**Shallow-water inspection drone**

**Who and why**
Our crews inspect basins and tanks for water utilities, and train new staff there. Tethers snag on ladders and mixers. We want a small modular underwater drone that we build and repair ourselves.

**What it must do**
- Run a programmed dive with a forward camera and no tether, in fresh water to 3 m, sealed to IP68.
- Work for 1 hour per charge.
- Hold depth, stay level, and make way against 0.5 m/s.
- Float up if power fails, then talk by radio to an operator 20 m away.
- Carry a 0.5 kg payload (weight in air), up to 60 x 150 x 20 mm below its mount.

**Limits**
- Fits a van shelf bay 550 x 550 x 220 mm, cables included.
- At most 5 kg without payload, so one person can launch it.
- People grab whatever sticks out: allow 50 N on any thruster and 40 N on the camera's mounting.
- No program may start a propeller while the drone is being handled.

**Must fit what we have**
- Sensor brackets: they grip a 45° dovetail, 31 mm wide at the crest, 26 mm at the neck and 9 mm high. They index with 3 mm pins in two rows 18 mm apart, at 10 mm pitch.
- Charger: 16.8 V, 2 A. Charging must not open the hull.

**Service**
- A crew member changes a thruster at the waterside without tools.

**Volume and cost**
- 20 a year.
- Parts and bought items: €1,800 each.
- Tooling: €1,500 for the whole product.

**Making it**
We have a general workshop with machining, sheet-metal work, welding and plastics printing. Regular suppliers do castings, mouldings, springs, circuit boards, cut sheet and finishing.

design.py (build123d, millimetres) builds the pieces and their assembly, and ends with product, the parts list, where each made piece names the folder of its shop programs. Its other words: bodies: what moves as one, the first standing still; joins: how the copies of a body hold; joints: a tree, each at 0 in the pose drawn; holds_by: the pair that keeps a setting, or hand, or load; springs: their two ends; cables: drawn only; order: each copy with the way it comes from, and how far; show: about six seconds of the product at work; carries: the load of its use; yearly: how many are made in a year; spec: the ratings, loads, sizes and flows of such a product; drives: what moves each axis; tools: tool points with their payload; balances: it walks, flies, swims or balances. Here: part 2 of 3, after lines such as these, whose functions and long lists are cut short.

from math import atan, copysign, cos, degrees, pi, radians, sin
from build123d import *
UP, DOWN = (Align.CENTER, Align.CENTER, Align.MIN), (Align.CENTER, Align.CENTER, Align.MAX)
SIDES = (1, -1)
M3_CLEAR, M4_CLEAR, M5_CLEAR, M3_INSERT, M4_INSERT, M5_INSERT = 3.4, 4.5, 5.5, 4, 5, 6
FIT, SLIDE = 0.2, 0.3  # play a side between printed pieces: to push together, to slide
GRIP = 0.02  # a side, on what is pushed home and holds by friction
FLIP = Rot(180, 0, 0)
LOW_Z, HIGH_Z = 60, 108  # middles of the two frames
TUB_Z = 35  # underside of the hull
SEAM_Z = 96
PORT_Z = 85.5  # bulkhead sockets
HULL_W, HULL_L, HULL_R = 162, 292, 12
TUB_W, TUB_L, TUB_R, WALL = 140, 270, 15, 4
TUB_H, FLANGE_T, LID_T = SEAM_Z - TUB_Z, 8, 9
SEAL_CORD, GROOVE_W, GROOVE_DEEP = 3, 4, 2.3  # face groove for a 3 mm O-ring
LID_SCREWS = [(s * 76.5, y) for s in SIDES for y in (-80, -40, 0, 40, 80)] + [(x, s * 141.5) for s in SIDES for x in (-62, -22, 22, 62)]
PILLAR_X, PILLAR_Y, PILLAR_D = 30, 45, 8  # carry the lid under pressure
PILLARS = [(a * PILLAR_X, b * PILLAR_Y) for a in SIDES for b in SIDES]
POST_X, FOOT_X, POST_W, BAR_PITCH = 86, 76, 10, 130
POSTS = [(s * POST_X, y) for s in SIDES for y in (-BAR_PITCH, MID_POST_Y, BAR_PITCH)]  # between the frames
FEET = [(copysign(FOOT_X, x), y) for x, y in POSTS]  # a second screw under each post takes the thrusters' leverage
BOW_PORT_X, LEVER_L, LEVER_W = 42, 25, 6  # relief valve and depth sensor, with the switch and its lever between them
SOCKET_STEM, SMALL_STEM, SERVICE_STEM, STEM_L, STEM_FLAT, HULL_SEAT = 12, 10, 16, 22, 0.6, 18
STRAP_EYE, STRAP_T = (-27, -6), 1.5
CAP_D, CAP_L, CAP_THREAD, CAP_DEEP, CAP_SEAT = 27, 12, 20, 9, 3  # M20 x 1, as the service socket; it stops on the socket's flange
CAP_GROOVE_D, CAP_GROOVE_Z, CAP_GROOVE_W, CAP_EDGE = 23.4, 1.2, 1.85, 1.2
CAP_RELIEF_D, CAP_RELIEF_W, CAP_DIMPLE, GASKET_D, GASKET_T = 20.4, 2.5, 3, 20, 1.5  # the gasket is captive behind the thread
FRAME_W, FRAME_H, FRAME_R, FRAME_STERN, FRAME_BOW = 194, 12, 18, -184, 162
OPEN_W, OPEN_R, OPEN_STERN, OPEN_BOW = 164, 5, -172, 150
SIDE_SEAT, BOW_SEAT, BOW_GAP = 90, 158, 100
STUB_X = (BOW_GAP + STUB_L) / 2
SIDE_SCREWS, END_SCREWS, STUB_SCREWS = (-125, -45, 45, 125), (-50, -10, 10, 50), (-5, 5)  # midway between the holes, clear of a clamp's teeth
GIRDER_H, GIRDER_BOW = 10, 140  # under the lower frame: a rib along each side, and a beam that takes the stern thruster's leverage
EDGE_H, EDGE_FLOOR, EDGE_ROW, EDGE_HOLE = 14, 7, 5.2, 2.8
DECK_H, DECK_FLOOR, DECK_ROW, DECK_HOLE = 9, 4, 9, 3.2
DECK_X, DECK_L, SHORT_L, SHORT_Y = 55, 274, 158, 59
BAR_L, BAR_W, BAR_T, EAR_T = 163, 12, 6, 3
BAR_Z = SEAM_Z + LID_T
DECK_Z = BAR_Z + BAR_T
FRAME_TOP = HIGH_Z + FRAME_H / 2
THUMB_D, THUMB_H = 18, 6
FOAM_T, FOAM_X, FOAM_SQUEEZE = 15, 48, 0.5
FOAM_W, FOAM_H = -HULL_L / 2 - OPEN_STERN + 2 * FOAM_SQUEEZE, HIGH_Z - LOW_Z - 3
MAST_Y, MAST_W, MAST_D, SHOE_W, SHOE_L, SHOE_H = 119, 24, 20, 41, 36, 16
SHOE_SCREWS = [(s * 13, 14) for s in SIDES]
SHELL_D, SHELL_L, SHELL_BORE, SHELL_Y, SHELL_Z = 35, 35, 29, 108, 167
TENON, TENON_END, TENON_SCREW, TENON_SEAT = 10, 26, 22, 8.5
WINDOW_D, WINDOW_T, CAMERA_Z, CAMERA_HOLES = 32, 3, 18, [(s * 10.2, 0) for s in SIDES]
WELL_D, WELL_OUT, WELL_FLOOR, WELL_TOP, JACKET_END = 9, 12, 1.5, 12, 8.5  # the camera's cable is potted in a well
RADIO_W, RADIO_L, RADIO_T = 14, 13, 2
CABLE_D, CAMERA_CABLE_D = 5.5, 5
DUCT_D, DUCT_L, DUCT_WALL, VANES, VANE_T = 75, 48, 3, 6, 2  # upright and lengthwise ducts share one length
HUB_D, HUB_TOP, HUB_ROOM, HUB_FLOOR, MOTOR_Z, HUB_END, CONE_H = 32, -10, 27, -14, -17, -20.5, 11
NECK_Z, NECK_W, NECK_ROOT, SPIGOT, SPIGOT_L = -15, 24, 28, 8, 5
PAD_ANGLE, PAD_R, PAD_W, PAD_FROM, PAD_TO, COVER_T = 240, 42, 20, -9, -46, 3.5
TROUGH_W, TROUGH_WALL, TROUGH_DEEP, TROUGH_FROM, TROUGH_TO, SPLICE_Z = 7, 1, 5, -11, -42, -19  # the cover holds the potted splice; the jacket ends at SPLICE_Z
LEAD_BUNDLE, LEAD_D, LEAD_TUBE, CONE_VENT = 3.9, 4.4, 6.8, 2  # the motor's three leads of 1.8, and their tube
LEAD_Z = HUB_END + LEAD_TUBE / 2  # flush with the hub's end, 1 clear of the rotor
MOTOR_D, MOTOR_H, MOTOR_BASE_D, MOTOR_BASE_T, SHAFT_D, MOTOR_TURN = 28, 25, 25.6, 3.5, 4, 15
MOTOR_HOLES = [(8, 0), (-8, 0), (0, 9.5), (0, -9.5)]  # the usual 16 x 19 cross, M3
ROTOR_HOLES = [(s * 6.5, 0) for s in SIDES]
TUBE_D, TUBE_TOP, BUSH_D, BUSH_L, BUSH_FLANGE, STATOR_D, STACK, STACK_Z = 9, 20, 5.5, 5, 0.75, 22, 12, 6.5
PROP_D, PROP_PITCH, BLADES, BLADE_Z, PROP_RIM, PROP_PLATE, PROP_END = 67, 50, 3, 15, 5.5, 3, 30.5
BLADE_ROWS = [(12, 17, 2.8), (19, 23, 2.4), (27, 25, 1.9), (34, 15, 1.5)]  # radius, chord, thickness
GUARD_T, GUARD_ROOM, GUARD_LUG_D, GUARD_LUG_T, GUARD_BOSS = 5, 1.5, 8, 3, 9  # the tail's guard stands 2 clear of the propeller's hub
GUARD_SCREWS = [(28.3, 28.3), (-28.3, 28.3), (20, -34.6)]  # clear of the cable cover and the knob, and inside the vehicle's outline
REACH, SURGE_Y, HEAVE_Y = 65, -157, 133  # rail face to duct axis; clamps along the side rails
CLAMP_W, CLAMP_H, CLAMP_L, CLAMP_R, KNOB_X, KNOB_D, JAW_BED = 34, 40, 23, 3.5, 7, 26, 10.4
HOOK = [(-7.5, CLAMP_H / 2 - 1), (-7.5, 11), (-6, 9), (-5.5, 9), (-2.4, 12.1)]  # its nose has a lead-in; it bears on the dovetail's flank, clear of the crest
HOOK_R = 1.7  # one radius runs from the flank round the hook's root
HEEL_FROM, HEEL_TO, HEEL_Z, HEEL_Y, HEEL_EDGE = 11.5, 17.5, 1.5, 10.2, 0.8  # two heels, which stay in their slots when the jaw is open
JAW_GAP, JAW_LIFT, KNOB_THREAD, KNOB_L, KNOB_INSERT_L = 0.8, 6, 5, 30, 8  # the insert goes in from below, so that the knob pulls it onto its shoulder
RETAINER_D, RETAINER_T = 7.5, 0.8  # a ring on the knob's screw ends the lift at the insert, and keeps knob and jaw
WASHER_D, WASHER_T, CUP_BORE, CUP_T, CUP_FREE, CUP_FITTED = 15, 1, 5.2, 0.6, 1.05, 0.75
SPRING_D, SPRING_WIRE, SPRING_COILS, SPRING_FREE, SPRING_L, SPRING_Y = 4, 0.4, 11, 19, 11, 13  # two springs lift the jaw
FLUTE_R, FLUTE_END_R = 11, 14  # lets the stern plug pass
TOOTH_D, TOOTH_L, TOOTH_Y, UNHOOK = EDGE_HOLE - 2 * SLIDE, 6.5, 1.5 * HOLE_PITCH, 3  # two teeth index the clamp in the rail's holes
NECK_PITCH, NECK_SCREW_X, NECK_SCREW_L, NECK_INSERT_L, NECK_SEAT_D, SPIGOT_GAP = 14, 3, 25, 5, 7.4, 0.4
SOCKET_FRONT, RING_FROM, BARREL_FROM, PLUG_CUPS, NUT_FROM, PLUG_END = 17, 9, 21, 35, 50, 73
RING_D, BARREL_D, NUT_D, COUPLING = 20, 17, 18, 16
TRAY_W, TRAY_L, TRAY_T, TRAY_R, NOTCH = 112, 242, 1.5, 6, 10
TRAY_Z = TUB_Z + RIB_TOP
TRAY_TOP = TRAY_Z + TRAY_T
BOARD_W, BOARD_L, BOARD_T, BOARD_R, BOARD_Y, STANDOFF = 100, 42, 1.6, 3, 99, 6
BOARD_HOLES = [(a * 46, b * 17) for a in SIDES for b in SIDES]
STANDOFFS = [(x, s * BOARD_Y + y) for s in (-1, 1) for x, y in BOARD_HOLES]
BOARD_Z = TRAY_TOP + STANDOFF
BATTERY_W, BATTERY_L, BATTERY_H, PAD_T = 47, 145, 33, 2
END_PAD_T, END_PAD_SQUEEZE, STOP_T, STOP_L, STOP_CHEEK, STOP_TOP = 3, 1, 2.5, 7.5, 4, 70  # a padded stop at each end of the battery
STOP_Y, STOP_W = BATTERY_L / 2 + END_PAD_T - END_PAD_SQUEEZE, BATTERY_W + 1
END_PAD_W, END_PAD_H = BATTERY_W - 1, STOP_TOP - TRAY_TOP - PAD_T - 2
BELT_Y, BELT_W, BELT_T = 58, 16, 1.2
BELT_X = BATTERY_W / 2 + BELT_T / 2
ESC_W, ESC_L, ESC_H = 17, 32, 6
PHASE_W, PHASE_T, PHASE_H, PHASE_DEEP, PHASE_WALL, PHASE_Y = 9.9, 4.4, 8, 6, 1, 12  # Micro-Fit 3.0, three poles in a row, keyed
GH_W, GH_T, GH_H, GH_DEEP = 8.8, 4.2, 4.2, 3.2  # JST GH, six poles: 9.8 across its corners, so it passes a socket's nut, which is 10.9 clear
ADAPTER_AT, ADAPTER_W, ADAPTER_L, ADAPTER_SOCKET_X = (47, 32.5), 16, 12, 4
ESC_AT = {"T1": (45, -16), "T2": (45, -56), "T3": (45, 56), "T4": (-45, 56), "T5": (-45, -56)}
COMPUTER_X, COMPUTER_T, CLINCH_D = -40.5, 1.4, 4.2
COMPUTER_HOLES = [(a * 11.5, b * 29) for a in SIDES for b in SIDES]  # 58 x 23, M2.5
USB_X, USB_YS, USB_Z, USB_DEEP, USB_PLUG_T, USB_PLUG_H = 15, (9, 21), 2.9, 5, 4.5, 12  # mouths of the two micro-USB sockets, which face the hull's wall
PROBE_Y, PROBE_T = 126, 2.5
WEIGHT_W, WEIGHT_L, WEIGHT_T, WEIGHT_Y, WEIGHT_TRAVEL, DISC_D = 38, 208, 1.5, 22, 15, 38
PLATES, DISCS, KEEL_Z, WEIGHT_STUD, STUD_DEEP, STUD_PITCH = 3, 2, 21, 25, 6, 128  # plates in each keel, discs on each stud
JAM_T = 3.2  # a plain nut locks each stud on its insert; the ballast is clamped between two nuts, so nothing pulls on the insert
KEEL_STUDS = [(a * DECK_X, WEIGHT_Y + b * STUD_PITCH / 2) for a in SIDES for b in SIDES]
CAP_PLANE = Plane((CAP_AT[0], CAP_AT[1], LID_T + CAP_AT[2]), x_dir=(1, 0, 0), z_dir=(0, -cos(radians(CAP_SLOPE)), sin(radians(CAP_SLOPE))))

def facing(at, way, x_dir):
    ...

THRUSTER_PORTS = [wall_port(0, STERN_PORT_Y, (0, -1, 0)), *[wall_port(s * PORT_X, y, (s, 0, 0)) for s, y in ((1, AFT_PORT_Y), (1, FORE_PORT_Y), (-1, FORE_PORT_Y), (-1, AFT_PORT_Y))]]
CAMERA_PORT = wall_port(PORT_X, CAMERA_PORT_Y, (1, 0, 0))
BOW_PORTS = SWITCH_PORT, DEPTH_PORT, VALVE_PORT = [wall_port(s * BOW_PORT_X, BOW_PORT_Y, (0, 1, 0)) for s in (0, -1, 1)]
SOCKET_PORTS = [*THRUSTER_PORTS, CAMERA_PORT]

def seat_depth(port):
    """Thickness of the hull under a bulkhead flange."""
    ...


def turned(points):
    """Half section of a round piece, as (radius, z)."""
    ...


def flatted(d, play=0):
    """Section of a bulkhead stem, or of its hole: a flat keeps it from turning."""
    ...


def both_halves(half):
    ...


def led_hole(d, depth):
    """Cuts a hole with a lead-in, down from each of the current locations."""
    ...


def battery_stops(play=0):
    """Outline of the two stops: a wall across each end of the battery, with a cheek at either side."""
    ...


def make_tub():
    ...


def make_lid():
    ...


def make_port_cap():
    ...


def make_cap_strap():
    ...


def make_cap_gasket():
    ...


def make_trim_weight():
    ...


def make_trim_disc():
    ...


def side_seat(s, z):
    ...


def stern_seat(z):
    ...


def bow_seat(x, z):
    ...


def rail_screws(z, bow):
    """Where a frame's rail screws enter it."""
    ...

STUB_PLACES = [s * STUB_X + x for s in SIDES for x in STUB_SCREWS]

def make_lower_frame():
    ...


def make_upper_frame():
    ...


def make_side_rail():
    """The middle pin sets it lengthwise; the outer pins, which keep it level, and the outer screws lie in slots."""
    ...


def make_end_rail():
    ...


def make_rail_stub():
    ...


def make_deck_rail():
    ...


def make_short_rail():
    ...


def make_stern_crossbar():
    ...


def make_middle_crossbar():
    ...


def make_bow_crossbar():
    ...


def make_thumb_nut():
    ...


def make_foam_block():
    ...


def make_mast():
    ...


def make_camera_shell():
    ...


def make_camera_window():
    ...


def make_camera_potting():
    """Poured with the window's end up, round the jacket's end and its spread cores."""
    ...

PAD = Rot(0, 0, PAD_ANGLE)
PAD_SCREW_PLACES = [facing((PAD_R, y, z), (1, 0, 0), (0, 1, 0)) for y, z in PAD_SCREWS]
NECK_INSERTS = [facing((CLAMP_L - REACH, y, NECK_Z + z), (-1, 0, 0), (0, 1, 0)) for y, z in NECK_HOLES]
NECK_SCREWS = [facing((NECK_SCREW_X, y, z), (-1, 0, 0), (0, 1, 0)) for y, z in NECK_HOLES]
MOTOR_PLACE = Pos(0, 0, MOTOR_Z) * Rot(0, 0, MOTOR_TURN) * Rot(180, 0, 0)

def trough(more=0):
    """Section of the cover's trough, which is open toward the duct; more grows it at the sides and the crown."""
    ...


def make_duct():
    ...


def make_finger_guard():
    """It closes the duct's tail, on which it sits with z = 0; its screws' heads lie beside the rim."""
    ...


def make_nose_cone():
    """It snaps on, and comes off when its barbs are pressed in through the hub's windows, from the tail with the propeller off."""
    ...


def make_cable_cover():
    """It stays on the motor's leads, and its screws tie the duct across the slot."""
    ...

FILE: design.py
def make_splice_potting():
    """Poured while the cover lies on its back. It holds 8 of the jacket and the three staggered joints; the motor's leads stand up out of it."""
    with BuildPart() as resin:
        extrude(Pos(0, 0, TROUGH_FROM) * trough(), amount=TROUGH_TO - TROUGH_FROM)
        with Locations((PAD_R, 0, TROUGH_FROM)):
            Cylinder(CABLE_D / 2, TROUGH_FROM - SPLICE_Z, align=DOWN, mode=Mode.SUBTRACT)
        with Locations(Pos(PAD_R, 0, LEAD_Z) * Rot(0, 90, 0)):
            Cylinder(LEAD_BUNDLE / 2, TROUGH_DEEP, align=DOWN, mode=Mode.SUBTRACT)
    return resin.part


def make_right_propeller():
    """Its origin is the motor's mounting face; the hub is a cup over the rotor."""
    with BuildPart() as blade:
        for r, chord, thick in BLADE_ROWS:
            with BuildSketch(Plane.YZ.offset(r)):
                with Locations((0, BLADE_Z)):
                    SlotOverall(chord, thick, rotation=degrees(atan(PROP_PITCH / (2 * pi * r))))
        loft()
        Cylinder(PROP_D / 2, PROP_END, align=UP, mode=Mode.INTERSECT)
    with BuildPart() as propeller:
        revolve(turned([(0, PROP_RIM), (HUB_D / 2, PROP_RIM), (HUB_D / 2, MOTOR_H + 1), (HUB_D / 2 - 1.5, MOTOR_H + 3.5), (11.5, PROP_END), (0, PROP_END)]), Axis.Z)
        with PolarLocations(0, BLADES):
            add(blade.part)
        revolve(turned([(0, 0), (MOTOR_D / 2 + 0.7, 0), (MOTOR_D / 2 + 0.7, PROP_RIM), (MOTOR_D / 2 + FIT, PROP_RIM + 0.5), (MOTOR_D / 2 + FIT, MOTOR_H), (SHAFT_D / 2 + FIT, MOTOR_H),
                        (SHAFT_D / 2 + FIT, PROP_END), (0, PROP_END)]), Axis.Z, mode=Mode.SUBTRACT)
        with Locations(*[(x, y, MOTOR_H + PROP_PLATE) for x, y in ROTOR_HOLES]):
            Cylinder(3.1, PROP_END, align=UP, mode=Mode.SUBTRACT)
            Cylinder(M3_CLEAR / 2, PROP_PLATE, align=DOWN, mode=Mode.SUBTRACT)
    return propeller.part


def make_left_propeller():
    with BuildPart() as propeller:
        add(mirror(make_right_propeller(), about=Plane.XZ, mode=Mode.PRIVATE))
    return propeller.part


def make_clamp_body():
    """Its origin is on the rail's face; x points outboard, the knob is on +z. Two fifths of the knob's pull come on each hook."""
    top, wall, (flank_x, flank_z) = CLAMP_H / 2, HEEL_TO + 2 * FIT, HOOK[-1]
    with BuildPart() as body:
        with BuildSketch(Plane.XZ) as section:
            Polygon((0, JAW_BED), (wall, JAW_BED), (wall, top - HEEL_EDGE), (wall + HEEL_EDGE, top), (CLAMP_L - 3, top), (CLAMP_L, top - 3), (CLAMP_L, 3 - top), (CLAMP_L - 3, -top),
                    (HOOK[0][0] + 1, -top), *[(x, -z) for x, z in HOOK[:-1]], (0, flank_x - flank_z), align=None)
            fillet(section.vertices().sort_by_distance((0, flank_x - flank_z))[0], HOOK_R)
        extrude(amount=CLAMP_W / 2, both=True)
        with BuildSketch():  # rounded toward the neck
            with Locations((CLAMP_L, 0)):
                RectangleRounded(2 * CLAMP_L, CLAMP_W, CLAMP_R, align=(Align.MAX, Align.CENTER))
        extrude(amount=top, both=True, mode=Mode.INTERSECT)
        for s in SIDES:  # slots for the jaw's heels
            with BuildSketch(Plane.XZ.offset(s * HEEL_Y)):
                Polygon((HEEL_FROM - HEEL_EDGE, JAW_BED), (HEEL_FROM, JAW_BED - HEEL_EDGE), (HEEL_FROM, HEEL_Z), (wall, HEEL_Z), (wall, JAW_BED), align=None)
            extrude(amount=CLAMP_W / 2, dir=(0, -s, 0), mode=Mode.SUBTRACT)
        with BuildSketch(Plane.YZ):  # index teeth, each on a buttress that lies in the rail's channel
            with Locations(*[(s * TOOTH_Y, EDGE_ROW - 1.5) for s in SIDES]):
                SlotCenterToCenter(3, TOOTH_D, rotation=90)
        extrude(amount=-TOOTH_L)
        with Locations(*[(0, s * TOOTH_Y, 2) for s in SIDES]):
            Box(4, CLAMP_W - 2 * TOOTH_Y, 5, align=(Align.MAX, Align.CENTER, Align.CENTER))
        with Locations((CLAMP_L, 0, 0)):  # socket for the neck's spigot
            Box(SPIGOT_L, SPIGOT + 2 * FIT, SPIGOT + 2 * FIT, align=(Align.MAX, Align.CENTER, Align.CENTER), mode=Mode.SUBTRACT)
        with Locations((KNOB_X, 0, JAW_BED)):
            led_hole(M5_CLEAR, JAW_BED)
        with Locations(Pos(KNOB_X, 0) * FLIP):
            led_hole(M5_INSERT, KNOB_INSERT_L)
            Cylinder(RETAINER_D / 2 + SLIDE, top, align=UP, mode=Mode.SUBTRACT)
        with Locations(*[(KNOB_X, s * SPRING_Y, JAW_BED) for s in SIDES]):
            led_hole(SPRING_D + 2 * SLIDE, SPRING_L - JAW_GAP)
        with Locations(Pos(0, 0, LOW_Z - PORT_Z) * Rot(0, 90, 0)):  # flute; a full cheek of the hook stands at each side of it
            Cylinder(FLUTE_R, CLAMP_L, align=DOWN, mode=Mode.SUBTRACT)
            Cone(FLUTE_R, FLUTE_END_R, CLAMP_L, align=UP, mode=Mode.SUBTRACT)
        with Locations(*NECK_SCREWS):
            Cylinder(NECK_SEAT_D / 2, CLAMP_L, align=UP, mode=Mode.SUBTRACT)
            Cylinder(M3_CLEAR / 2, CLAMP_L, align=DOWN, mode=Mode.SUBTRACT)
    return body.part


def make_clamp_jaw():
    top, under = CLAMP_H / 2, JAW_BED + JAW_GAP  # it rocks on its heels, so the knob draws its hook onto the rail
    with BuildPart() as jaw:
        with BuildSketch(Plane.XZ) as section:
            Polygon(*HOOK, (0, HOOK[-1][1]), (KNOB_X / 2, under), (HEEL_TO, under), (HEEL_TO, top), (HOOK[0][0] + 1, top), align=None)
            for corner in (HOOK[-1], (0, HOOK[-1][1])):
                fillet(section.vertices().sort_by_distance(corner)[0], HOOK_R)
        extrude(amount=CLAMP_W / 2, both=True)
        for s in SIDES:  # heels, with a gusset at the root and a lead-in
            with BuildSketch(Plane.XZ.offset(s * CLAMP_W / 2)):
                Polygon((HEEL_FROM - HEEL_EDGE, under), (HEEL_FROM, under - HEEL_EDGE), (HEEL_FROM, HEEL_Z), (HEEL_TO, HEEL_Z), (HEEL_TO, under), align=None)
            extrude(amount=CLAMP_W / 2 - HEEL_Y - SLIDE, dir=(0, s, 0))
        chamfer(jaw.edges().group_by(Axis.Z)[0], 0.6)
        with Locations((KNOB_X, 0, top)):
            led_hole(M5_CLEAR, top)
    return jaw.part


def make_jaw_spring():
    return make_ring(SPRING_D - 2 * SPRING_WIRE, SPRING_D, SPRING_L)


# ---------------------------------------------------------------- inside
def make_tray():
    with BuildPart() as tray:
        with BuildSketch():
            RectangleRounded(TRAY_W, TRAY_L, TRAY_R)
            with Locations(*PILLARS):
                Circle(PILLAR_D / 2 + 0.5, mode=Mode.SUBTRACT)
            with Locations(*STANDOFFS):
                Circle(M3_CLEAR / 2, mode=Mode.SUBTRACT)
            with Locations(*[(COMPUTER_X + x, y) for x, y in COMPUTER_HOLES]):
                Circle(CLINCH_D / 2, mode=Mode.SUBTRACT)
            with GridLocations(2 * BELT_X, 2 * BELT_Y, 2, 2):
                SlotCenterToCenter(BELT_W, 2, rotation=90, mode=Mode.SUBTRACT)
            add(battery_stops(0.5), mode=Mode.SUBTRACT)
            with Locations(*[(copysign(TRAY_W / 2, p.position.X), p.position.Y) for p in SOCKET_PORTS[1:]]):  # notches that pass the bulkheads' leads
                SlotOverall(2 * NOTCH, NOTCH, mode=Mode.SUBTRACT)
            with Locations(*[(0, s * TRAY_L / 2) for s in SIDES]):
                SlotOverall(2 * NOTCH, NOTCH, rotation=90, mode=Mode.SUBTRACT)
        extrude(amount=TRAY_T)
    return tray.part


def make_battery_pad():
    with BuildPart() as pad:
        with BuildSketch():
            RectangleRounded(BATTERY_W, BATTERY_L + 2, 1)
        extrude(amount=PAD_T)
    return pad.part


def make_end_pad():
    with BuildPart() as pad:
        with BuildSketch():
            RectangleRounded(END_PAD_W, END_PAD_H, 2)
        extrude(amount=END_PAD_T)
    return pad.part


def bare_board():
    with BuildPart() as board:
        with BuildSketch():
            RectangleRounded(BOARD_W, BOARD_L, BOARD_R)
            with Locations(*BOARD_HOLES):
                Circle(1.6, mode=Mode.SUBTRACT)
        extrude(amount=BOARD_T)
    return board.part


def make_power_board():
    return bare_board()


def make_control_board():
    return bare_board()


# ---------------------------------------------------------------- bought: motor
def make_motor_base():
    with BuildPart() as base:
        with BuildSketch():
            Circle(MOTOR_BASE_D / 2)
            with PolarLocations(MOTOR_BASE_D / 2, 4, 45):
                Circle(3, mode=Mode.SUBTRACT)
            with Locations(*MOTOR_HOLES):
                Circle(1.5, mode=Mode.SUBTRACT)
        extrude(amount=MOTOR_BASE_T)
        Cylinder(TUBE_D / 2, TUBE_TOP, align=UP)
        Cylinder(BUSH_D / 2, TUBE_TOP, align=UP, mode=Mode.SUBTRACT)
    return base.part


def make_motor_stator():
    with BuildPart() as stator:
        with BuildSketch(Plane.XY.offset(STACK_Z)):  # nine teeth
            Circle(STATOR_D / 2)
            with PolarLocations(STATOR_D / 2 - 1.5, 9, 20):
                Rectangle(7, 1.2, mode=Mode.SUBTRACT)
        extrude(amount=STACK)
        with PolarLocations(7.9, 9):  # coils
            with Locations((0, 0, STACK_Z + STACK / 2)):
                Box(3.6, 3.4, STACK + 4)
        Cylinder(TUBE_D / 2, MOTOR_H, align=UP, mode=Mode.SUBTRACT)
    return stator.part


def make_motor_bearing():
    with BuildPart() as bush:
        Cylinder(BUSH_D / 2, BUSH_L, align=UP)
        Cylinder(SHAFT_D, BUSH_FLANGE, align=DOWN)
        Cylinder(SHAFT_D / 2 + 0.03, 3 * BUSH_L, mode=Mode.SUBTRACT)
    return bush.part


def make_motor_rotor():
    lid, boss = MOTOR_H - 3.5, TUBE_TOP + BUSH_FLANGE + 0.1
    with BuildPart() as rotor:
        revolve(turned([(0, -4), (SHAFT_D / 2, -4), (SHAFT_D / 2, boss), (SHAFT_D, boss), (SHAFT_D, lid), (MOTOR_D / 2 - 1.2, lid), (MOTOR_D / 2 - 1.2, MOTOR_BASE_T + 1), (MOTOR_D / 2, MOTOR_BASE_T + 1),
                        (MOTOR_D / 2, MOTOR_H - 0.6), (MOTOR_D / 2 - 0.6, MOTOR_H), (SHAFT_D / 2, MOTOR_H), (SHAFT_D / 2, MOTOR_H + 3), (0, MOTOR_H + 3)]), Axis.Z)
        with PolarLocations(STATOR_D / 2 + 1.2, 12):  # magnets
            with Locations((0, 0, STACK_Z + STACK / 2)):
                Box(1.7, 4.6, STACK)
        with Locations(*[(x, y, lid) for x, y in ROTOR_HOLES]):
            Cylinder(1.5, MOTOR_H - lid, align=UP, mode=Mode.SUBTRACT)
    return rotor.part


def make_shaft_collar():
    with BuildPart() as collar:
        Cylinder(SHAFT_D, 3, align=DOWN)
        Cylinder(SHAFT_D / 2, 3, align=DOWN, mode=Mode.SUBTRACT)
    return collar.part


# ---------------------------------------------------------------- bought: bulkhead parts and plugs
def bulkhead(stem, length):
    """Flange with its O-ring groove on z = 0, and the threaded stem behind it."""
    with BuildPart() as part:
        Cylinder(stem / 2 + 4.5, 3, align=UP)
        Cylinder(stem / 2 + 3.2, 1.5, align=UP, mode=Mode.SUBTRACT)
        Cylinder(stem / 2 + 0.4, 1.5, align=UP)
        extrude(flatted(stem), amount=-length)
    return part.part


def make_socket():
    with BuildPart() as socket:
        add(bulkhead(SOCKET_STEM, STEM_L + 2))
        Cylinder(SOCKET_STEM / 2 + 0.4, SOCKET_FRONT, align=UP)
        with Locations((0, 0, 3)):
            Cylinder(COUPLING / 2, SOCKET_FRONT - 3, align=UP)
        with Locations((0, 0, SOCKET_FRONT)):
            Cylinder(5.5, 10, align=DOWN, mode=Mode.SUBTRACT)
        with Locations((0, 0, -STEM_L - 2)):
            with PolarLocations(2.6, 3):  # solder cups
                Cylinder(1, 2, align=DOWN)
    return socket.part


def make_service_socket():
    front = CAP_SEAT + CAP_DEEP - 0.8 * GASKET_T
    with BuildPart() as socket:
        add(bulkhead(SERVICE_STEM, 11))
        with Locations((0, 0, 3)):
            Cylinder(CAP_THREAD / 2, 6, align=UP)
            Cylinder(CAP_THREAD / 2 - 1, front - 3, align=UP)
        with Locations((0, 0, front)):
            Cylinder(7, 7, align=DOWN, mode=Mode.SUBTRACT)
    return socket.part


def make_bulkhead_nut(stem):
    with BuildPart() as nut:
        with BuildSketch():
            RegularPolygon(stem * 0.7, 6, major_radius=False, rotation=30)
            Circle(stem / 2, mode=Mode.SUBTRACT)
        extrude(amount=-4)
    return nut.part


def make_depth_sensor():
    with BuildPart() as sensor:
        add(bulkhead(SMALL_STEM, STEM_L + 2))
        with BuildSketch(Plane.XY.offset(3)):
            RegularPolygon(7, 6, major_radius=False)
            Circle(1.6, mode=Mode.SUBTRACT)
        extrude(amount=4)
    return sensor.part


def make_relief_valve():
    with BuildPart() as valve:
        add(bulkhead(SMALL_STEM, STEM_L + 2))
        with BuildSketch(Plane.XY.offset(3)):
            RegularPolygon(7, 6, major_radius=False)
        extrude(amount=4)
        Cylinder(5.5, 11, align=UP)
    return valve.part


def make_switch_body():
    with BuildPart() as switch:
        add(bulkhead(SMALL_STEM, STEM_L + 2))
        with Locations((0, 0, 3)):
            Cylinder(3, 6, align=UP)
    return switch.part


def make_switch_dial():
    """A lever that one finger throws: upright is on."""
    with BuildPart() as dial:
        with BuildSketch(Plane.XY.offset(3.1)):
            Circle(8)
            SlotOverall(LEVER_L, LEVER_W, align=(Align.MIN, Align.CENTER))
        extrude(amount=9)
        with Locations((0, 0, 3.1)):
            Cylinder(3.05, 6, align=UP, mode=Mode.SUBTRACT)
    return dial.part


def make_plug_body():
    with BuildPart() as plug:
        revolve(turned([(0, 8), (5.4, 8), (5.4, SOCKET_FRONT), (7.7, SOCKET_FRONT), (7.7, SOCKET_FRONT + 1.5), (6.5, SOCKET_FRONT + 1.5), (6.5, BARREL_FROM), (BARREL_D / 2, BARREL_FROM), (BARREL_D / 2, NUT_FROM),
                        (7, NUT_FROM), (7, NUT_FROM + 13), (3, NUT_FROM + 13), (3, PLUG_CUPS), (0, PLUG_CUPS)]), Axis.Z)
    return plug.part


def make_plug_ring():
    with BuildPart() as ring:
        revolve(turned([(COUPLING / 2, RING_FROM), (RING_D / 2, RING_FROM), (RING_D / 2, BARREL_FROM - 1), (RING_D / 2 - 0.9, BARREL_FROM - 0.1), (6.6, BARREL_FROM - 0.1), (6.6, SOCKET_FRONT + 1.5), (COUPLING / 2, SOCKET_FRONT + 1.5)]), Axis.Z)
        with PolarLocations(RING_D / 2 + 0.3, 16):  # grip flutes
            Cylinder(0.9, BARREL_FROM, align=UP, mode=Mode.SUBTRACT)
    return ring.part


def make_plug_nut():
    with BuildPart() as nut:
        with Locations((0, 0, NUT_FROM)):
            Cylinder(NUT_D / 2, PLUG_END - NUT_FROM, align=UP)
        fillet(nut.edges().group_by(Axis.Z)[-1], 5)
        with PolarLocations(NUT_D / 2 + 0.2, 6):  # spanner flats
            with Locations((0, 0, NUT_FROM + 3)):
                Box(2, 10, PLUG_END - NUT_FROM, align=UP, mode=Mode.SUBTRACT)
        Cylinder(7, NUT_FROM + 14, align=UP, mode=Mode.SUBTRACT)
        Cylinder(3, PLUG_END, align=UP, mode=Mode.SUBTRACT)
    return nut.part


def make_o_ring(bore, cord):
    with BuildPart() as ring:
        Torus((bore + cord) / 2, cord / 2)
    return ring.part


def make_lid_seal():
    with BuildPart() as seal:
        with BuildSketch(mode=Mode.PRIVATE) as line:
            RectangleRounded(TUB_W, TUB_L, TUB_R)
        with BuildSketch(Plane.XZ):
            with Locations((TUB_W / 2, 0)):
                Circle(SEAL_CORD / 2)
        sweep(path=line.sketch.wires()[0])
    return seal.part


# ---------------------------------------------------------------- bought: electrics
def make_battery():
    with BuildPart() as battery:
        Box(BATTERY_W, BATTERY_L, BATTERY_H, align=UP)
        fillet(battery.edges().filter_by(Axis.Y), 2)
    return battery.part


def make_battery_strap():
    high = TRAY_T + PAD_T + BATTERY_H
    with BuildPart() as strap:
        with BuildSketch(Plane.XZ):
            with Locations((0, high / 2)):
                RectangleRounded(BATTERY_W + 2 * BELT_T, high + 2 * BELT_T, 1 + BELT_T)
                RectangleRounded(BATTERY_W, high, 1, mode=Mode.SUBTRACT)
        extrude(amount=BELT_W / 2, both=True)
    return strap.part


def phase_housing(more=0):
    """Section of the motor lead's plug: one corner is cut off, so it goes in one way only."""
    with BuildSketch() as section:
        Rectangle(PHASE_W + 2 * more, PHASE_T + 2 * more)
        chamfer(section.vertices().group_by(Axis.X)[0].sort_by(Axis.Y)[0], 1)
    return section.sketch


def make_speed_controller():
    with BuildPart() as controller:
        Box(ESC_W, ESC_L, ESC_H, align=UP)
        fillet(controller.edges().filter_by(Axis.Y).group_by(Axis.Z)[-1], 1.5)
        extrude(Pos(0, PHASE_Y, ESC_H) * phase_housing(PHASE_WALL), amount=PHASE_H)  # socket for the motor's lead
        extrude(Pos(0, PHASE_Y, ESC_H + PHASE_H) * phase_housing(-GRIP), amount=-PHASE_DEEP, mode=Mode.SUBTRACT)
    return controller.part


def make_phase_plug():
    """A housing for three crimped contacts, which click in from behind and come out with a release tool."""
    with BuildPart() as plug:
        extrude(Pos(0, 0, -PHASE_DEEP) * phase_housing(), amount=PHASE_DEEP + PHASE_H)
        with Locations((0, PHASE_T / 2, 0)):  # latch
            Box(3.4, 2, PHASE_H - 1, align=(Align.CENTER, Align.MIN, Align.MIN))
    return plug.part


def make_camera_lead_plug():
    with BuildPart() as plug:
        with Locations((0, 0, -GH_DEEP)):
            Box(GH_T, GH_W, GH_DEEP + 2.5, align=UP)
    return plug.part


def make_usb_adapter():
    with BuildPart() as adapter:
        Box(ADAPTER_W, ADAPTER_L, BOARD_T, align=UP)
        with Locations((ADAPTER_SOCKET_X, 0, BOARD_T + GH_H)):
            Box(GH_T + 1.4, GH_W + 2, GH_H, align=DOWN)
            Box(GH_T - 2 * GRIP, GH_W - 2 * GRIP, GH_DEEP, align=DOWN, mode=Mode.SUBTRACT)
    return adapter.part


def usb_tongue(more=0):
    """Micro-USB B, along -x from its socket's mouth."""
    with BuildSketch(Plane.YZ) as section:
        Polygon(*both_halves([(2.7, -0.9 - more), (3.4, -0.2), (3.4, 0.9 + more)]), align=None)
    return section.sketch


def make_usb_plug():
    with BuildPart() as plug:
        with Locations((0, 0, -3)):
            Box(USB_PLUG_T, 10, USB_PLUG_H + 3, align=(Align.MIN, Align.CENTER, Align.MIN))
        fillet(plug.edges().filter_by(Axis.X), 1.5)
        extrude(usb_tongue(GRIP), amount=USB_DEEP, dir=(-1, 0, 0))
    return plug.part


def make_radio():
    with BuildPart() as radio:
        Box(RADIO_W, RADIO_T, RADIO_L, align=(Align.CENTER, Align.MAX, Align.MIN))
    return radio.part


def make_computer():
    with BuildPart() as computer:
        with BuildSketch():
            RectangleRounded(30, 65, 3)
            with Locations(*COMPUTER_HOLES):
                Circle(1.4, mode=Mode.SUBTRACT)
        extrude(amount=COMPUTER_T)
        with Locations((0, 0, COMPUTER_T)):
            with Locations((0, -4)):
                Box(14, 14, 1.2, align=UP)  # processor
            with Locations((0, 13)):
                Box(12, 12, 1.2, align=UP)  # memory
            with Locations((-11.5, 0)):
                Box(5, 51, 8.5, align=UP)  # pin header
            with Locations(*[(USB_X - 3, y) for y in (*USB_YS, -19)]):
                Box(6, 8, 3, align=UP)  # USB and video sockets
        for y in USB_YS:
            extrude(Pos(USB_X, y, USB_Z) * usb_tongue(), amount=USB_DEEP, dir=(-1, 0, 0), mode=Mode.SUBTRACT)
    return computer.part


def make_camera():
    with BuildPart() as camera:
        with BuildSketch():
            Circle(13.5)
            with Locations(*CAMERA_HOLES):
                Circle(1.2, mode=Mode.SUBTRACT)
        extrude(amount=BOARD_T)
        Box(11, 11, 6, align=UP)
        Cylinder(4, 10, align=UP)
        with Locations((0, 0, 10)):
            Cylinder(5, 3, align=UP)  # M8 lens
        Box(8, 4, 3, align=DOWN)
    return camera.part


def make_leak_probe():
    with BuildPart() as probe:
        Box(20, 7, PROBE_T, align=UP)
    return probe.part


# ---------------------------------------------------------------- bought: fasteners
def shank(d, length):
    return [(d / 2, 0), (d / 2, 0.12 * d - length), (0.38 * d, -length), (0, -length)]


def key_socket(across, top):
    with BuildSketch(Plane.XY.offset(top)) as socket:
        RegularPolygon(across / 2, 6, major_radius=False)
    return socket.sketch


def make_cap_screw(d, length):
    head, key = {2.5: (4.5, 2), 3: (5.5, 2.5), 4: (7, 3)}[d]
    with BuildPart() as screw:
        revolve(turned([(0, d), (0.45 * head, d), (head / 2, 0.9 * d), (head / 2, 0), *shank(d, length)]), Axis.Z)
        extrude(key_socket(key, d), amount=-0.55 * d, mode=Mode.SUBTRACT)
    return screw.part


def make_button_screw(d, length):
    r, high = 0.95 * d, 0.55 * d
    with BuildPart() as screw:
        with BuildSketch(Plane.XZ):
            with BuildLine():
                Polyline((r, 0.15 * high), (r, 0), *shank(d, length), (0, high), (0.45 * r, high))
                RadiusArc((0.45 * r, high), (r, 0.15 * high), r)
            make_face()
        revolve(axis=Axis.Z)
        extrude(key_socket(0.62 * d, high), amount=-0.6 * high, mode=Mode.SUBTRACT)
    return screw.part


def make_tapping_screw(d, length):
    r, high = 0.95 * d, 0.83 * d
    with BuildPart() as screw:
        revolve(turned([(0, high), (0.65 * r, high), (r, 0.58 * high), (r, 0), (d / 2, 0), (d / 2, 0.8 * d - length), (0.1 * d, -length), (0, -length)]), Axis.Z)
        with Locations(*[Pos(0, 0, high) * Rot(0, 0, a) for a in (0, 90)]):
            Box(d, 0.2 * d, high, mode=Mode.SUBTRACT)
    return screw.part


def with_washer(screw):
    """A 3 mm screw with its captive washer; the origin is under the washer."""
    with BuildPart() as both:
        add(Pos(0, 0, 0.5) * screw)
        Cylinder(3.5, 0.5, align=UP)
    return both.part


def make_set_screw(d, length):
    with BuildPart() as screw:
        revolve(turned([(0, 0), *shank(d, length)]), Axis.Z)
        extrude(key_socket(d / 2, 0), amount=-2, mode=Mode.SUBTRACT)
    return screw.part


def make_lock_nut():
    """ISO 10511 M4."""
    with BuildPart() as nut:
        extrude(key_socket(7, 0), amount=3.5)
        Cylinder(3.3, 5, align=UP)
        Cylinder(2, 5, align=UP, mode=Mode.SUBTRACT)
    return nut.part


def make_jam_nut():
    """ISO 4032 M4."""
    with BuildPart() as nut:
        extrude(key_socket(7, 0), amount=JAM_T)
        Cylinder(2, JAM_T, align=UP, mode=Mode.SUBTRACT)
    return nut.part


def make_knob_spring():
    """A disc spring, unloaded; its rim stands on z = 0."""
    with BuildPart() as spring:
        revolve(turned([(WASHER_D / 2, 0), (WASHER_D / 2, CUP_T), (CUP_BORE / 2, CUP_FREE), (CUP_BORE / 2, CUP_FREE - CUP_T)]), Axis.Z)
    return spring.part


def make_clamp_knob():
    with BuildPart() as knob:
        r = KNOB_D / 2
        revolve(turned([(0, 4), (r - 4, 4), (r - 1.8, 6), (r - 0.6, 6), (r, 5.4), (r, 1), (5, 1), (5, 0), *shank(KNOB_THREAD, KNOB_L)]), Axis.Z)
        with PolarLocations(r + 0.3, 24):
            Cylinder(0.7, 6, align=UP, mode=Mode.SUBTRACT)
    return knob.part


def make_ring(bore, outside, high, align=UP):
    """Discs, washers, heat-set inserts and clinch standoffs."""
    with BuildPart() as ring:
        Cylinder(outside / 2, high, align=align)
        Cylinder(bore / 2, high, align=align, mode=Mode.SUBTRACT)
    return ring.part


def make_standoff():
    with BuildPart() as standoff:
        extrude(key_socket(5.5, 0), amount=STANDOFF)
        Cylinder(1.5, 6, align=DOWN)
        with Locations((0, 0, STANDOFF)):
            Cylinder(1.5, 4.5, align=DOWN, mode=Mode.SUBTRACT)
    return standoff.part


# ---------------------------------------------------------------- places
RAIL_FACE = SIDE_SEAT + EDGE_H
THRUSTERS = ["T1", "T2", "T3", "T4", "T5"]

# the stern clamp has its knob down, clear of the plug above it
CLAMPS = [Pos(0, FRAME_STERN - EDGE_H, LOW_Z) * Rot(0, 0, -90) * FLIP, Pos(RAIL_FACE, SURGE_Y, LOW_Z), Pos(RAIL_FACE, HEAVE_Y, LOW_Z), Pos(-RAIL_FACE, HEAVE_Y, LOW_Z) * Rot(0, 0, 180), Pos(-RAIL_FACE, SURGE_Y, LOW_Z) * Rot(0, 0, 180)]
DUCTS = [clamp * Pos(REACH, 0, 0) * Rot(turn, 0, 0) * Pos(0, 0, -NECK_Z) for clamp, turn in zip(CLAMPS, (180, 90, 0, 0, -90))]
MOTORS = [duct * MOTOR_PLACE for duct in DUCTS]
SERVICE_PORT = Pos(0, 0, SEAM_Z) * CAP_PLANE.location
SHELL = Pos(0, SHELL_Y, SHELL_Z) * Rot(-90, 0, 0)
DECK_SCREWS = [(x, y) for y in (-BAR_PITCH, 0, BAR_PITCH) for x in (-DECK_X, 0, DECK_X) if x or y >= 0]
STUDS = [Pos(s * POST_X, -BAR_PITCH, FRAME_TOP) for s in SIDES]
COMPUTER = Pos(COMPUTER_X, 0, TRAY_Z + STANDOFF) * Rot(0, 0, 180)
USB_PLUGS = [COMPUTER * Pos(USB_X, y, USB_Z) for y in USB_YS]
CONTROLLERS = [Pos(*ESC_AT[t], TRAY_TOP) * Rot(0, 0, 0 if ESC_AT[t][1] > 0 else 180) for t in THRUSTERS]  # the socket lies toward its bulkhead
PHASE_PLUGS = [place * Pos(0, PHASE_Y, ESC_H + PHASE_H) for place in CONTROLLERS]
ADAPTER = Pos(*ADAPTER_AT, TRAY_TOP)
LEAD_PLUG = ADAPTER * Pos(ADAPTER_SOCKET_X, 0, BOARD_T + GH_H)
KNOB_SEATS = [place * Pos(KNOB_X, 0, CLAMP_H / 2) for place in CLAMPS]
JAW_SPRINGS = [place * Pos(KNOB_X, s * SPRING_Y, JAW_BED + JAW_GAP - SPRING_L) for place in CLAMPS for s in SIDES]
RADIO = SHELL * Pos(0, -WELL_OUT / 2, WALL)
PLATE_Z = KEEL_Z - JAM_T
DISC_Z = PLATE_Z - PLATES * WEIGHT_T

if __name__ == "__main__":
    side_rail, end_rail, stub, deck_rail, foam = make_side_rail(), make_end_rail(), make_rail_stub(), make_deck_rail(), make_foam_block()
    duct, cone, cover, guard, right_hand, left_hand = make_duct(), make_nose_cone(), make_cable_cover(), make_finger_guard(), make_right_propeller(), make_left_propeller()
    clamp_body, clamp_jaw, knob, thumb_nut, weight = make_clamp_body(), make_clamp_jaw(), make_clamp_knob(), make_thumb_nut(), make_trim_weight()
    base, stator, bearing, rotor, collar = make_motor_base(), make_motor_stator(), make_motor_bearing(), make_motor_rotor(), make_shaft_collar()
    socket, plug_body, plug_ring, plug_nut, controller, strap = make_socket(), make_plug_body(), make_plug_ring(), make_plug_nut(), make_speed_controller(), make_battery_strap()
    socket_nut, small_nut, socket_ring, small_ring = make_bulkhead_nut(SOCKET_STEM), make_bulkhead_nut(SMALL_STEM), make_o_ring(SOCKET_STEM + 1, 2), make_o_ring(SMALL_STEM + 1, 2)
    long_insert, short_insert, m4_insert = make_ring(3, M3_INSERT, 6, DOWN), make_ring(3, M3_INSERT, 4, DOWN), make_ring(4, M4_INSERT, STUD_DEEP, DOWN)
    neck_insert, knob_insert = make_ring(3, M3_INSERT, NECK_INSERT_L, DOWN), make_ring(KNOB_THREAD, M5_INSERT, KNOB_INSERT_L, DOWN)
    knob_washer, knob_spring, jam_nut = make_ring(5.3, WASHER_D, WASHER_T), make_knob_spring(), make_jam_nut()
    retainer, clinch, standoff, disc, lock_nut = make_ring(KNOB_THREAD - 2 * GRIP, RETAINER_D, RETAINER_T, DOWN), make_ring(2.5, CLINCH_D, STANDOFF), make_standoff(), make_trim_disc(), make_lock_nut()
    probe, end_pad, phase_plug, usb_plug, spring, splice = make_leak_probe(), make_end_pad(), make_phase_plug(), make_usb_plug(), make_jaw_spring(), make_splice_potting()
    lid_screw, post_screw, foot_screw, computer_screw = *[with_washer(make_cap_screw(3, length)) for length in (14, 60, 20)], make_cap_screw(2.5, 6)
    button_6, button_5, deck_screw, neck_screw = make_button_screw(3, 6), make_button_screw(3, 5), make_button_screw(3, 8), with_washer(make_button_screw(3, NECK_SCREW_L))
    long_rail_screw, rail_screw, cover_screw, small_screw = with_washer(make_tapping_screw(2.9, 19)), make_tapping_screw(2.9, 13), make_tapping_screw(2.2, 9.5), make_tapping_screw(2.2, 6.5)
    stud, shoe_screw, weight_screw = make_set_screw(3, 16), make_set_screw(3, 8), make_set_screw(4, WEIGHT_STUD)
    assembly = Compound(children=[
        Pos(0, 0, TUB_Z) * make_tub(),  # Tub-1
        Pos(0, 0, SEAM_Z) * make_lid(),  # Lid-1
        Pos(0, 0, SEAM_Z - GROOVE_DEEP / 2) * make_lid_seal(),  # Lid seal-1
        *[Pos(x, y, SEAM_Z) * FLIP * long_insert for x, y in LID_SCREWS],  # Lid insert
        *[Pos(x, y, SEAM_Z - FLANGE_T) * FLIP * lid_screw for x, y in LID_SCREWS],  # Lid screw
        SERVICE_PORT * make_service_socket(),  # Service socket-1
        SERVICE_PORT * Pos(0, 0, 0.75) * make_o_ring(SERVICE_STEM + 1, 2),  # Service O-ring-1
        SERVICE_PORT * Pos(0, 0, -WALL) * make_bulkhead_nut(SERVICE_STEM),  # Service nut-1
        SERVICE_PORT * Pos(0, 0, CAP_SEAT) * make_port_cap(),  # Port cap-1
        SERVICE_PORT * Pos(0, 0, CAP_SEAT + CAP_DEEP - GASKET_T) * make_cap_gasket(),  # Cap gasket-1
        SERVICE_PORT * Pos(0, 0, CAP_SEAT + CAP_GROOVE_Z) * make_cap_strap(),  # Cap strap-1
        SERVICE_PORT * Pos(*STRAP_EYE, CAP_SEAT + CAP_GROOVE_Z + STRAP_T) * small_screw,  # Strap screw-1
        *[port * socket for port in THRUSTER_PORTS],  # Thruster socket
        CAMERA_PORT * socket,  # Camera socket-1
        *[port * Pos(0, 0, 0.75) * socket_ring for port in SOCKET_PORTS],  # Socket O-ring
        *[port * Pos(0, 0, -seat_depth(port)) * socket_nut for port in SOCKET_PORTS],  # Socket nut
        SWITCH_PORT * make_switch_body(),  # Switch body-1
        SWITCH_PORT * make_switch_dial(),  # Switch dial-1
        DEPTH_PORT * make_depth_sensor(),  # Depth sensor-1
        VALVE_PORT * make_relief_valve(),  # Relief valve-1
        *[port * Pos(0, 0, 0.75) * small_ring for port in BOW_PORTS],  # Bow O-ring
        *[port * Pos(0, 0, -seat_depth(port)) * small_nut for port in BOW_PORTS],  # Bow nut
        *[port * plug_body for port in THRUSTER_PORTS],  # Thruster plug
        *[port * plug_ring for port in THRUSTER_PORTS],  # Thruster plug ring
        *[port * plug_nut for port in THRUSTER_PORTS],  # Thruster plug nut
        CAMERA_PORT * plug_body,  # Camera plug-1
        CAMERA_PORT * plug_ring,  # Camera plug ring-1
        CAMERA_PORT * plug_nut,  # Camera plug nut-1
        *[Pos(s * DECK_X, WEIGHT_Y, PLATE_Z - (k + 1) * WEIGHT_T) * weight for k in range(PLATES) for s in SIDES],  # Trim weight
        *[Pos(x, y, DISC_Z - (k + 1) * WEIGHT_T) * disc for k in range(DISCS) for x, y in KEEL_STUDS],  # Trim disc
        *[Pos(x, y, KEEL_Z) * FLIP * m4_insert for x, y in KEEL_STUDS],  # Weight insert
        *[Pos(x, y, KEEL_Z + STUD_DEEP - WEIGHT_STUD) * FLIP * weight_screw for x, y in KEEL_STUDS],  # Weight screw
        *[Pos(x, y, PLATE_Z) * jam_nut for x, y in KEEL_STUDS],  # Jam nut
        *[Pos(x, y, DISC_Z - DISCS * WEIGHT_T) * FLIP * lock_nut for x, y in KEEL_STUDS],  # Weight nut
        *[Pos(0, s * PROBE_Y, TUB_Z + WALL) * probe for s in SIDES],  # Leak probe
        *[facing((0, s * STOP_Y, STOP_TOP - 1 - END_PAD_H / 2), (0, -s, 0), (1, 0, 0)) * end_pad for s in SIDES],  # End pad
        Pos(0, 0, TRAY_Z) * make_tray(),  # Tray-1
        *[Pos(x, y, TRAY_Z) * short_insert for x, y in STANDOFFS],  # Tray insert
        *[Pos(x, y, TRAY_TOP) * standoff for x, y in STANDOFFS],  # Standoff
        Pos(0, -BOARD_Y, BOARD_Z) * make_power_board(),  # Power board-1
        Pos(0, BOARD_Y, BOARD_Z) * make_control_board(),  # Control board-1
        *[Pos(x, y, BOARD_Z + BOARD_T) * button_5 for x, y in STANDOFFS],  # Board screw
        Pos(0, 0, TRAY_TOP) * make_battery_pad(),  # Battery pad-1
        Pos(0, 0, TRAY_TOP + PAD_T) * make_battery(),  # Battery-1
        *[Pos(0, s * BELT_Y, TRAY_Z) * strap for s in SIDES],  # Battery strap
        *[place * controller for place in CONTROLLERS],  # Speed controller
        *[place * phase_plug for place in PHASE_PLUGS],  # Phase plug
        *[Pos(COMPUTER_X + x, y, TRAY_Z) * clinch for x, y in COMPUTER_HOLES],  # Clinch standoff
        COMPUTER * make_computer(),  # Computer-1
        *[COMPUTER * Pos(x, y, COMPUTER_T) * computer_screw for x, y in COMPUTER_HOLES],  # Computer screw
        *[place * usb_plug for place in USB_PLUGS],  # USB plug
        ADAPTER * make_usb_adapter(),  # USB adapter-1
        LEAD_PLUG * make_camera_lead_plug(),  # Camera lead plug-1
        Pos(0, 0, LOW_Z) * make_lower_frame(),  # Lower frame-1
        Pos(0, 0, HIGH_Z) * make_upper_frame(),  # Upper frame-1
        *[Pos(x, y, SEAM_Z) * FLIP * long_insert for x, y in POSTS],  # Post insert
        *[Pos(x, y, LOW_Z + FRAME_H / 2) * FLIP * long_insert for x, y in FEET],  # Foot insert
        *[Pos(x, y, LOW_Z - FRAME_H / 2 - GIRDER_H) * FLIP * post_screw for x, y in POSTS],  # Post screw
        *[Pos(x, y, LOW_Z - FRAME_H / 2) * FLIP * foot_screw for x, y in FEET],  # Foot screw
        *[side_seat(s, z) * side_rail for z in (LOW_Z, HIGH_Z) for s in SIDES],  # Side rail
        *[place * end_rail for place in (stern_seat(LOW_Z), bow_seat(0, LOW_Z), stern_seat(HIGH_Z))],  # End rail
        *[bow_seat(s * STUB_X, HIGH_Z) * stub for s in SIDES],  # Rail stub
        *[place * Pos(0, 0, EDGE_FLOOR) * long_rail_screw for place in rail_screws(LOW_Z, END_SCREWS)],  # Lower rail screw
        *[place * Pos(0, 0, EDGE_FLOOR) * rail_screw for place in rail_screws(HIGH_Z, STUB_PLACES)],  # Upper rail screw
        *[facing((s * (FOAM_X + k * FOAM_T), (OPEN_STERN - HULL_L / 2) / 2, LOW_Z + (FRAME_H + FOAM_H) / 2), (s, 0, 0), (0, 1, 0)) * foam for s in SIDES for k in (0, 1)],  # Foam block
        Pos(0, -BAR_PITCH, BAR_Z) * make_stern_crossbar(),  # Stern crossbar-1
        Pos(0, 0, BAR_Z) * make_middle_crossbar(),  # Middle crossbar-1
        Pos(0, BAR_PITCH, BAR_Z) * make_bow_crossbar(),  # Bow crossbar-1
        *[Pos(s * DECK_X, 0, DECK_Z) * Rot(0, 0, 90) * deck_rail for s in SIDES],  # Deck rail
        Pos(0, SHORT_Y, DECK_Z) * Rot(0, 0, 90) * make_short_rail(),  # Short rail-1
        *[Pos(x, y, DECK_Z) * short_insert for x, y in DECK_SCREWS],  # Deck insert
        *[Pos(x, y, DECK_Z + DECK_FLOOR) * deck_screw for x, y in DECK_SCREWS],  # Deck screw
        *[place * long_insert for place in STUDS],  # Stud insert
        *[place * Pos(0, 0, EAR_T + THUMB_H) * stud for place in STUDS],  # Stud
        *[place * Pos(0, 0, EAR_T) * thumb_nut for place in STUDS],  # Thumb nut
        *[place * Pos(0, 0, EAR_T + THUMB_H - 1) * short_insert for place in STUDS],  # Thumb nut insert
        Pos(0, MAST_Y, DECK_Z) * make_mast(),  # Mast-1
        *[Pos(x, MAST_Y + y, DECK_Z + SHOE_H) * short_insert for x, y in SHOE_SCREWS],  # Shoe insert
        *[Pos(x, MAST_Y + y, DECK_Z + DECK_H + 8) * shoe_screw for x, y in SHOE_SCREWS],  # Shoe screw
        SHELL * make_camera_shell(),  # Camera shell-1
        SHELL * make_camera_potting(),  # Camera potting-1
        RADIO * make_radio(),  # Radio-1
        SHELL * Pos(0, 0, CAMERA_Z) * make_camera(),  # Camera-1
        *[SHELL * Pos(x, y, CAMERA_Z + BOARD_T) * small_screw for x, y in CAMERA_HOLES],  # Camera screw
        SHELL * Pos(0, 0, SHELL_L - WINDOW_T) * make_camera_window(),  # Camera window-1
        facing((-TENON_SEAT, MAST_Y, SHELL_Z - TENON_SCREW), (-1, 0, 0), (0, 1, 0)) * rail_screw,  # Tenon screw-1
        *[place * clamp_body for place in CLAMPS],  # Clamp body
        *[place * clamp_jaw for place in CLAMPS],  # Clamp jaw
        *[place * Pos(KNOB_X, 0) * FLIP * knob_insert for place in CLAMPS],  # Clamp insert
        *[place * knob_washer for place in KNOB_SEATS],  # Knob washer
        *[place * Pos(0, 0, WASHER_T) * knob_spring for place in KNOB_SEATS],  # Knob spring
        *[place * Pos(0, 0, WASHER_T + CUP_FITTED) * knob for place in KNOB_SEATS],  # Clamp knob
        *[place * Pos(KNOB_X, 0, -JAW_LIFT) * retainer for place in CLAMPS],  # Knob retainer
        *[place * spring for place in JAW_SPRINGS],  # Jaw spring
        *[place * seat * neck_screw for place in CLAMPS for seat in NECK_SCREWS],  # Neck screw
        *[place * seat * neck_insert for place in DUCTS for seat in NECK_INSERTS],  # Neck insert
        *[place * duct for place in DUCTS],  # Duct
        *[place * Pos(0, 0, HUB_TOP) * cone for place in DUCTS],  # Nose cone
        *[place * PAD * cover for place in DUCTS],  # Cable cover
        *[place * PAD * splice for place in DUCTS],  # Splice potting
        *[place * PAD * seat * Pos(0, 0, COVER_T) * cover_screw for place in DUCTS for seat in PAD_SCREW_PLACES],  # Cover screw
        *[place * Pos(0, 0, -DUCT_L) * guard for place in DUCTS],  # Finger guard
        *[place * Pos(x, y, -DUCT_L - GUARD_LUG_T) * FLIP * cover_screw for place in DUCTS for x, y in GUARD_SCREWS],  # Guard screw
        *[place * base for place in MOTORS],  # Motor base
        *[place * stator for place in MOTORS],  # Motor stator
        *[place * end * bearing for place in MOTORS for end in (Pos(0, 0, 0), Pos(0, 0, TUBE_TOP) * FLIP)],  # Motor bearing
        *[place * rotor for place in MOTORS],  # Motor rotor
        *[place * Pos(0, 0, -BUSH_FLANGE - 0.1) * collar for place in MOTORS],  # Shaft collar
        *[place * Pos(x, y, MOTOR_Z - HUB_FLOOR) * FLIP * button_6 for place in MOTORS for x, y in MOTOR_HOLES],  # Motor screw
        *[MOTORS[k] * right_hand for k in (0, 2)],  # Right heave propeller
        MOTORS[3] * left_hand,  # Left heave propeller-1
        MOTORS[1] * right_hand,  # Right surge propeller-1
        MOTORS[4] * left_hand,  # Left surge propeller-1
        *[place * Pos(x, y, MOTOR_H + PROP_PLATE) * button_6 for place in MOTORS for x, y in ROTOR_HOLES],  # Propeller screw
    ])


# ---------------------------------------------------------------- product
RED, BLACK, BLUE, STEEL = "#d8222a plastic", "#1c1e24 plastic", "#3a86c8 plastic", "stainless steel"


def point(place, *at):
    return [round(v, 2) for v in (place * Pos(*at)).position]


def way(place, *along):
    return [round(v, 4) for v in (place * Pos(*along)).position - place.position]


def some(name, first, last=None):
    return [f"{name}-{k}" for k in range(first, (last or first) + 1)]


def nth(name, k, each):
    """The copies that belong to the k-th of several like groups."""
    return some(name, (k - 1) * each + 1, k * each)


def printed(folder, finish=RED):
    return {"folder": folder, "material": "PA12", "finish": finish}


def stainless(size):
    return {"bought": size, "material": "stainless steel 316", "finish": STEEL}


def rubber(size):
    return {"bought": size, "material": "rubber NBR", "finish": "black rubber"}


def thread(male, d, pitch, z0, z1, x=0, y=0):
    return {"male": male, "d": d, "pitch": pitch, "from": [x, y, z0], "to": [x, y, z1]}


def unit(name, material, finish, grams, *threads):
    return {"bought": name, "material": material, "finish": finish, "grams": grams, **({"threads": list(threads)} if threads else {})}


def washer_screw(kind, d, pitch, length, grams):
    return unit(f"{kind} x {length}, with captive washer 7 x 0.5", "stainless steel 316", STEEL, grams, thread(True, d, pitch, min(18.5 - length, 0), 0.5 - length))


def panel_nut(d, grams):
    return unit(f"bulkhead nut M{d} x 1", "brass", "nickel", grams, thread(False, d, 1, 0, -4))


def socket_of(kind):
    return unit(f"IP68 bulkhead socket, {kind}, stem M12 x 1", "PA66", BLACK, 9, thread(True, SOCKET_STEM, 1, -8, -STEM_L - 2), thread(True, COUPLING, 1, SOCKET_FRONT, 5))


def plug_of(use, kind):
    name = f"IP68 circular cable plug, {kind}"
    return {f"{use} plug": unit(name, "PA66", BLACK, 10), f"{use} plug ring": unit(name, "PA66", BLUE, 2, thread(False, COUPLING, 1, RING_FROM, SOCKET_FRONT + 1)), f"{use} plug nut": unit(name, "PA66", BLUE, 3)}


MOTOR = "flooded brushless outrunner motor 2212, 350 KV, 16.8 V, 8 A, epoxy-coated, polymer sleeve bearings"
SWITCH = "IP68 bulkhead rotary switch with lever and detents, off, safe and armed 45 degrees apart, two poles, 30 V 1 A, stem M10 x 1"
RESIN = "marine epoxy potting compound"
PROPELLERS = ["Right heave propeller-1", "Right surge propeller-1", "Right heave propeller-2", "Left heave propeller-1", "Left surge propeller-1"]
AXES = ["stern heave", "right surge", "right heave", "left heave", "left surge"]
FIVE = range(1, 6)
Z, NZ = [0, 0, 1], [0, 0, -1]

pieces = {
    "Tub": printed("tub"), "Lid": printed("lid"),
    "Lower frame": printed("lower_frame", BLACK), "Upper frame": printed("upper_frame", BLACK),
    "Side rail": printed("side_rail"), "End rail": printed("end_rail"), "Rail stub": printed("rail_stub"), "Deck rail": printed("deck_rail"), "Short rail": printed("short_rail"),
    "Stern crossbar": printed("stern_crossbar", BLACK), "Middle crossbar": printed("middle_crossbar", BLACK), "Bow crossbar": printed("bow_crossbar", BLACK),
    "Thumb nut": printed("thumb_nut"), "Mast": printed("mast"), "Camera shell": printed("camera_shell"),
    "Duct": printed("duct"), "Nose cone": printed("nose_cone"), "Cable cover": printed("cable_cover"), "Finger guard": printed("finger_guard"), "Clamp body": printed("clamp_body"), "Clamp jaw": printed("clamp_jaw"),
    "Right heave propeller": printed("right_propeller"), "Left heave propeller": printed("left_propeller"),
    "Right surge propeller": printed("right_propeller", BLACK), "Left surge propeller": printed("left_propeller", BLACK),
    "Port cap": {"folder": "port_cap", "material": "acetal (POM)", "finish": BLACK, "threads": [thread(False, CAP_THREAD, 1, 0, CAP_DEEP - CAP_RELIEF_W)]},
    "Cap strap": {"folder": "cap_strap", "material": "rubber EPDM", "finish": "black rubber"},
    "Cap gasket": {"folder": "cap_gasket", "material": "rubber EPDM", "finish": "black rubber"},  # with silicone grease on it the cap opens at 0.15 N m
    "Battery pad": {"folder": "battery_pad", "material": "silicone", "finish": "black rubber"},
    "End pad": {"folder": "end_pad", "material": "foam", "finish": "black foam"},
    "Jaw spring": {"folder": "jaw_spring", "material": "stainless steel 304", "finish": STEEL},
    "Foam block": {"folder": "foam_block", "material": "foam", "finish": "#686a70 foam"},  # closed-cell polyethylene
    "Camera window": {"folder": "camera_window", "material": "acrylic", "finish": "clear"},
    "Tray": {"folder": "tray", "material": "aluminium 5052-H32", "finish": "aluminium"},
    "Trim weight": {"folder": "trim_weight", "material": "stainless steel 316", "finish": STEEL},
    "Trim disc": {"folder": "trim_disc", "material": "stainless steel 316", "finish": STEEL},
    "Splice potting": unit(RESIN, "epoxy resin", BLACK, 1.3), "Camera potting": unit(RESIN, "epoxy resin", BLACK, 0.6),
    "Power board": {"folder": "power_board", "material": "FR4", "finish": "green plastic"},
    "Control board": {"folder": "control_board", "material": "FR4", "finish": "green plastic"},
    "Motor base": unit(MOTOR, "aluminium 6061-T6", "black anodised", 7, *[thread(False, 3, 0.5, 0, MOTOR_BASE_T, x, y) for x, y in MOTOR_HOLES]),
    "Motor stator": unit(MOTOR, "copper on silicon steel, in epoxy", "copper", 23),
    "Motor bearing": unit(MOTOR, "acetal (POM)", "#e0d8b0 plastic", 0.1),
    "Motor rotor": unit(MOTOR, "stainless steel and magnets, in epoxy", "black anodised", 25, *[thread(False, 3, 0.5, MOTOR_H, MOTOR_H - 3.5, x, y) for x, y in ROTOR_HOLES]),
    "Shaft collar": unit(MOTOR, "stainless steel 316", STEEL, 0.9),
    "Thruster socket": socket_of("3 pins, 13 A"), "Camera socket": socket_of("6 pins, 5 A"), **plug_of("Thruster", "3 pins, 13 A"), **plug_of("Camera", "6 pins, 5 A"),
    "Service socket": unit("IP68 bulkhead socket for the charger, 2 pins, 5 A, stem M16 x 1, front M20 x 1", "PA66", BLACK, 10, thread(True, SERVICE_STEM, 1, -2, -11), thread(True, CAP_THREAD, 1, 9, 3)),
    "Switch body": unit(SWITCH, "aluminium 6061-T6", "black anodised", 8, thread(True, SMALL_STEM, 1, -8, -STEM_L - 2)),
    "Switch dial": unit(SWITCH, "acetal (POM)", BLACK, 2),
    "Depth sensor": unit("bulkhead pressure sensor, 2 bar absolute, I2C, 3.3 V, stem M10 x 1", "aluminium 6061-T6", "black anodised", 9, thread(True, SMALL_STEM, 1, -8, -STEM_L - 2)),
    "Relief valve": unit("bulkhead pressure relief valve, opens outward at 0.2 bar, with vacuum test port, stem M10 x 1", "aluminium 6061-T6", "black anodised", 9, thread(True, SMALL_STEM, 1, -8, -STEM_L - 2)),
    "Socket nut": panel_nut(SOCKET_STEM, 4.5), "Bow nut": panel_nut(SMALL_STEM, 3), "Service nut": panel_nut(SERVICE_STEM, 8),
    "Lid seal": {**rubber("O-ring 250 x 3, NBR 70"), "grams": 7}, "Socket O-ring": rubber("ORING 13x2"), "Bow O-ring": rubber("ORING 11x2"), "Service O-ring": rubber("ORING 17x2"),
    "Battery": unit("lithium polymer battery 4S, 14.8 V, 5 Ah, 40 A, with protection and balancing board and thermistor, XT60 lead", "lithium polymer", "#2a4a8a plastic", 490),
    "Battery strap": {**unit("hook-and-loop battery strap 16 x 200", "fabric", "black fabric", 3), "flexible": True},
    "Speed controller": unit("brushless speed controller, reversible, sensorless, 20 A, 7 to 17 V, with XT30 supply lead and Micro-Fit motor socket", "FR4", "#303848 plastic", 13),
    "Phase plug": unit("Micro-Fit 3.0 crimp plug, 3 pins, keyed and latched, 8.5 A", "PA66", BLACK, 1),
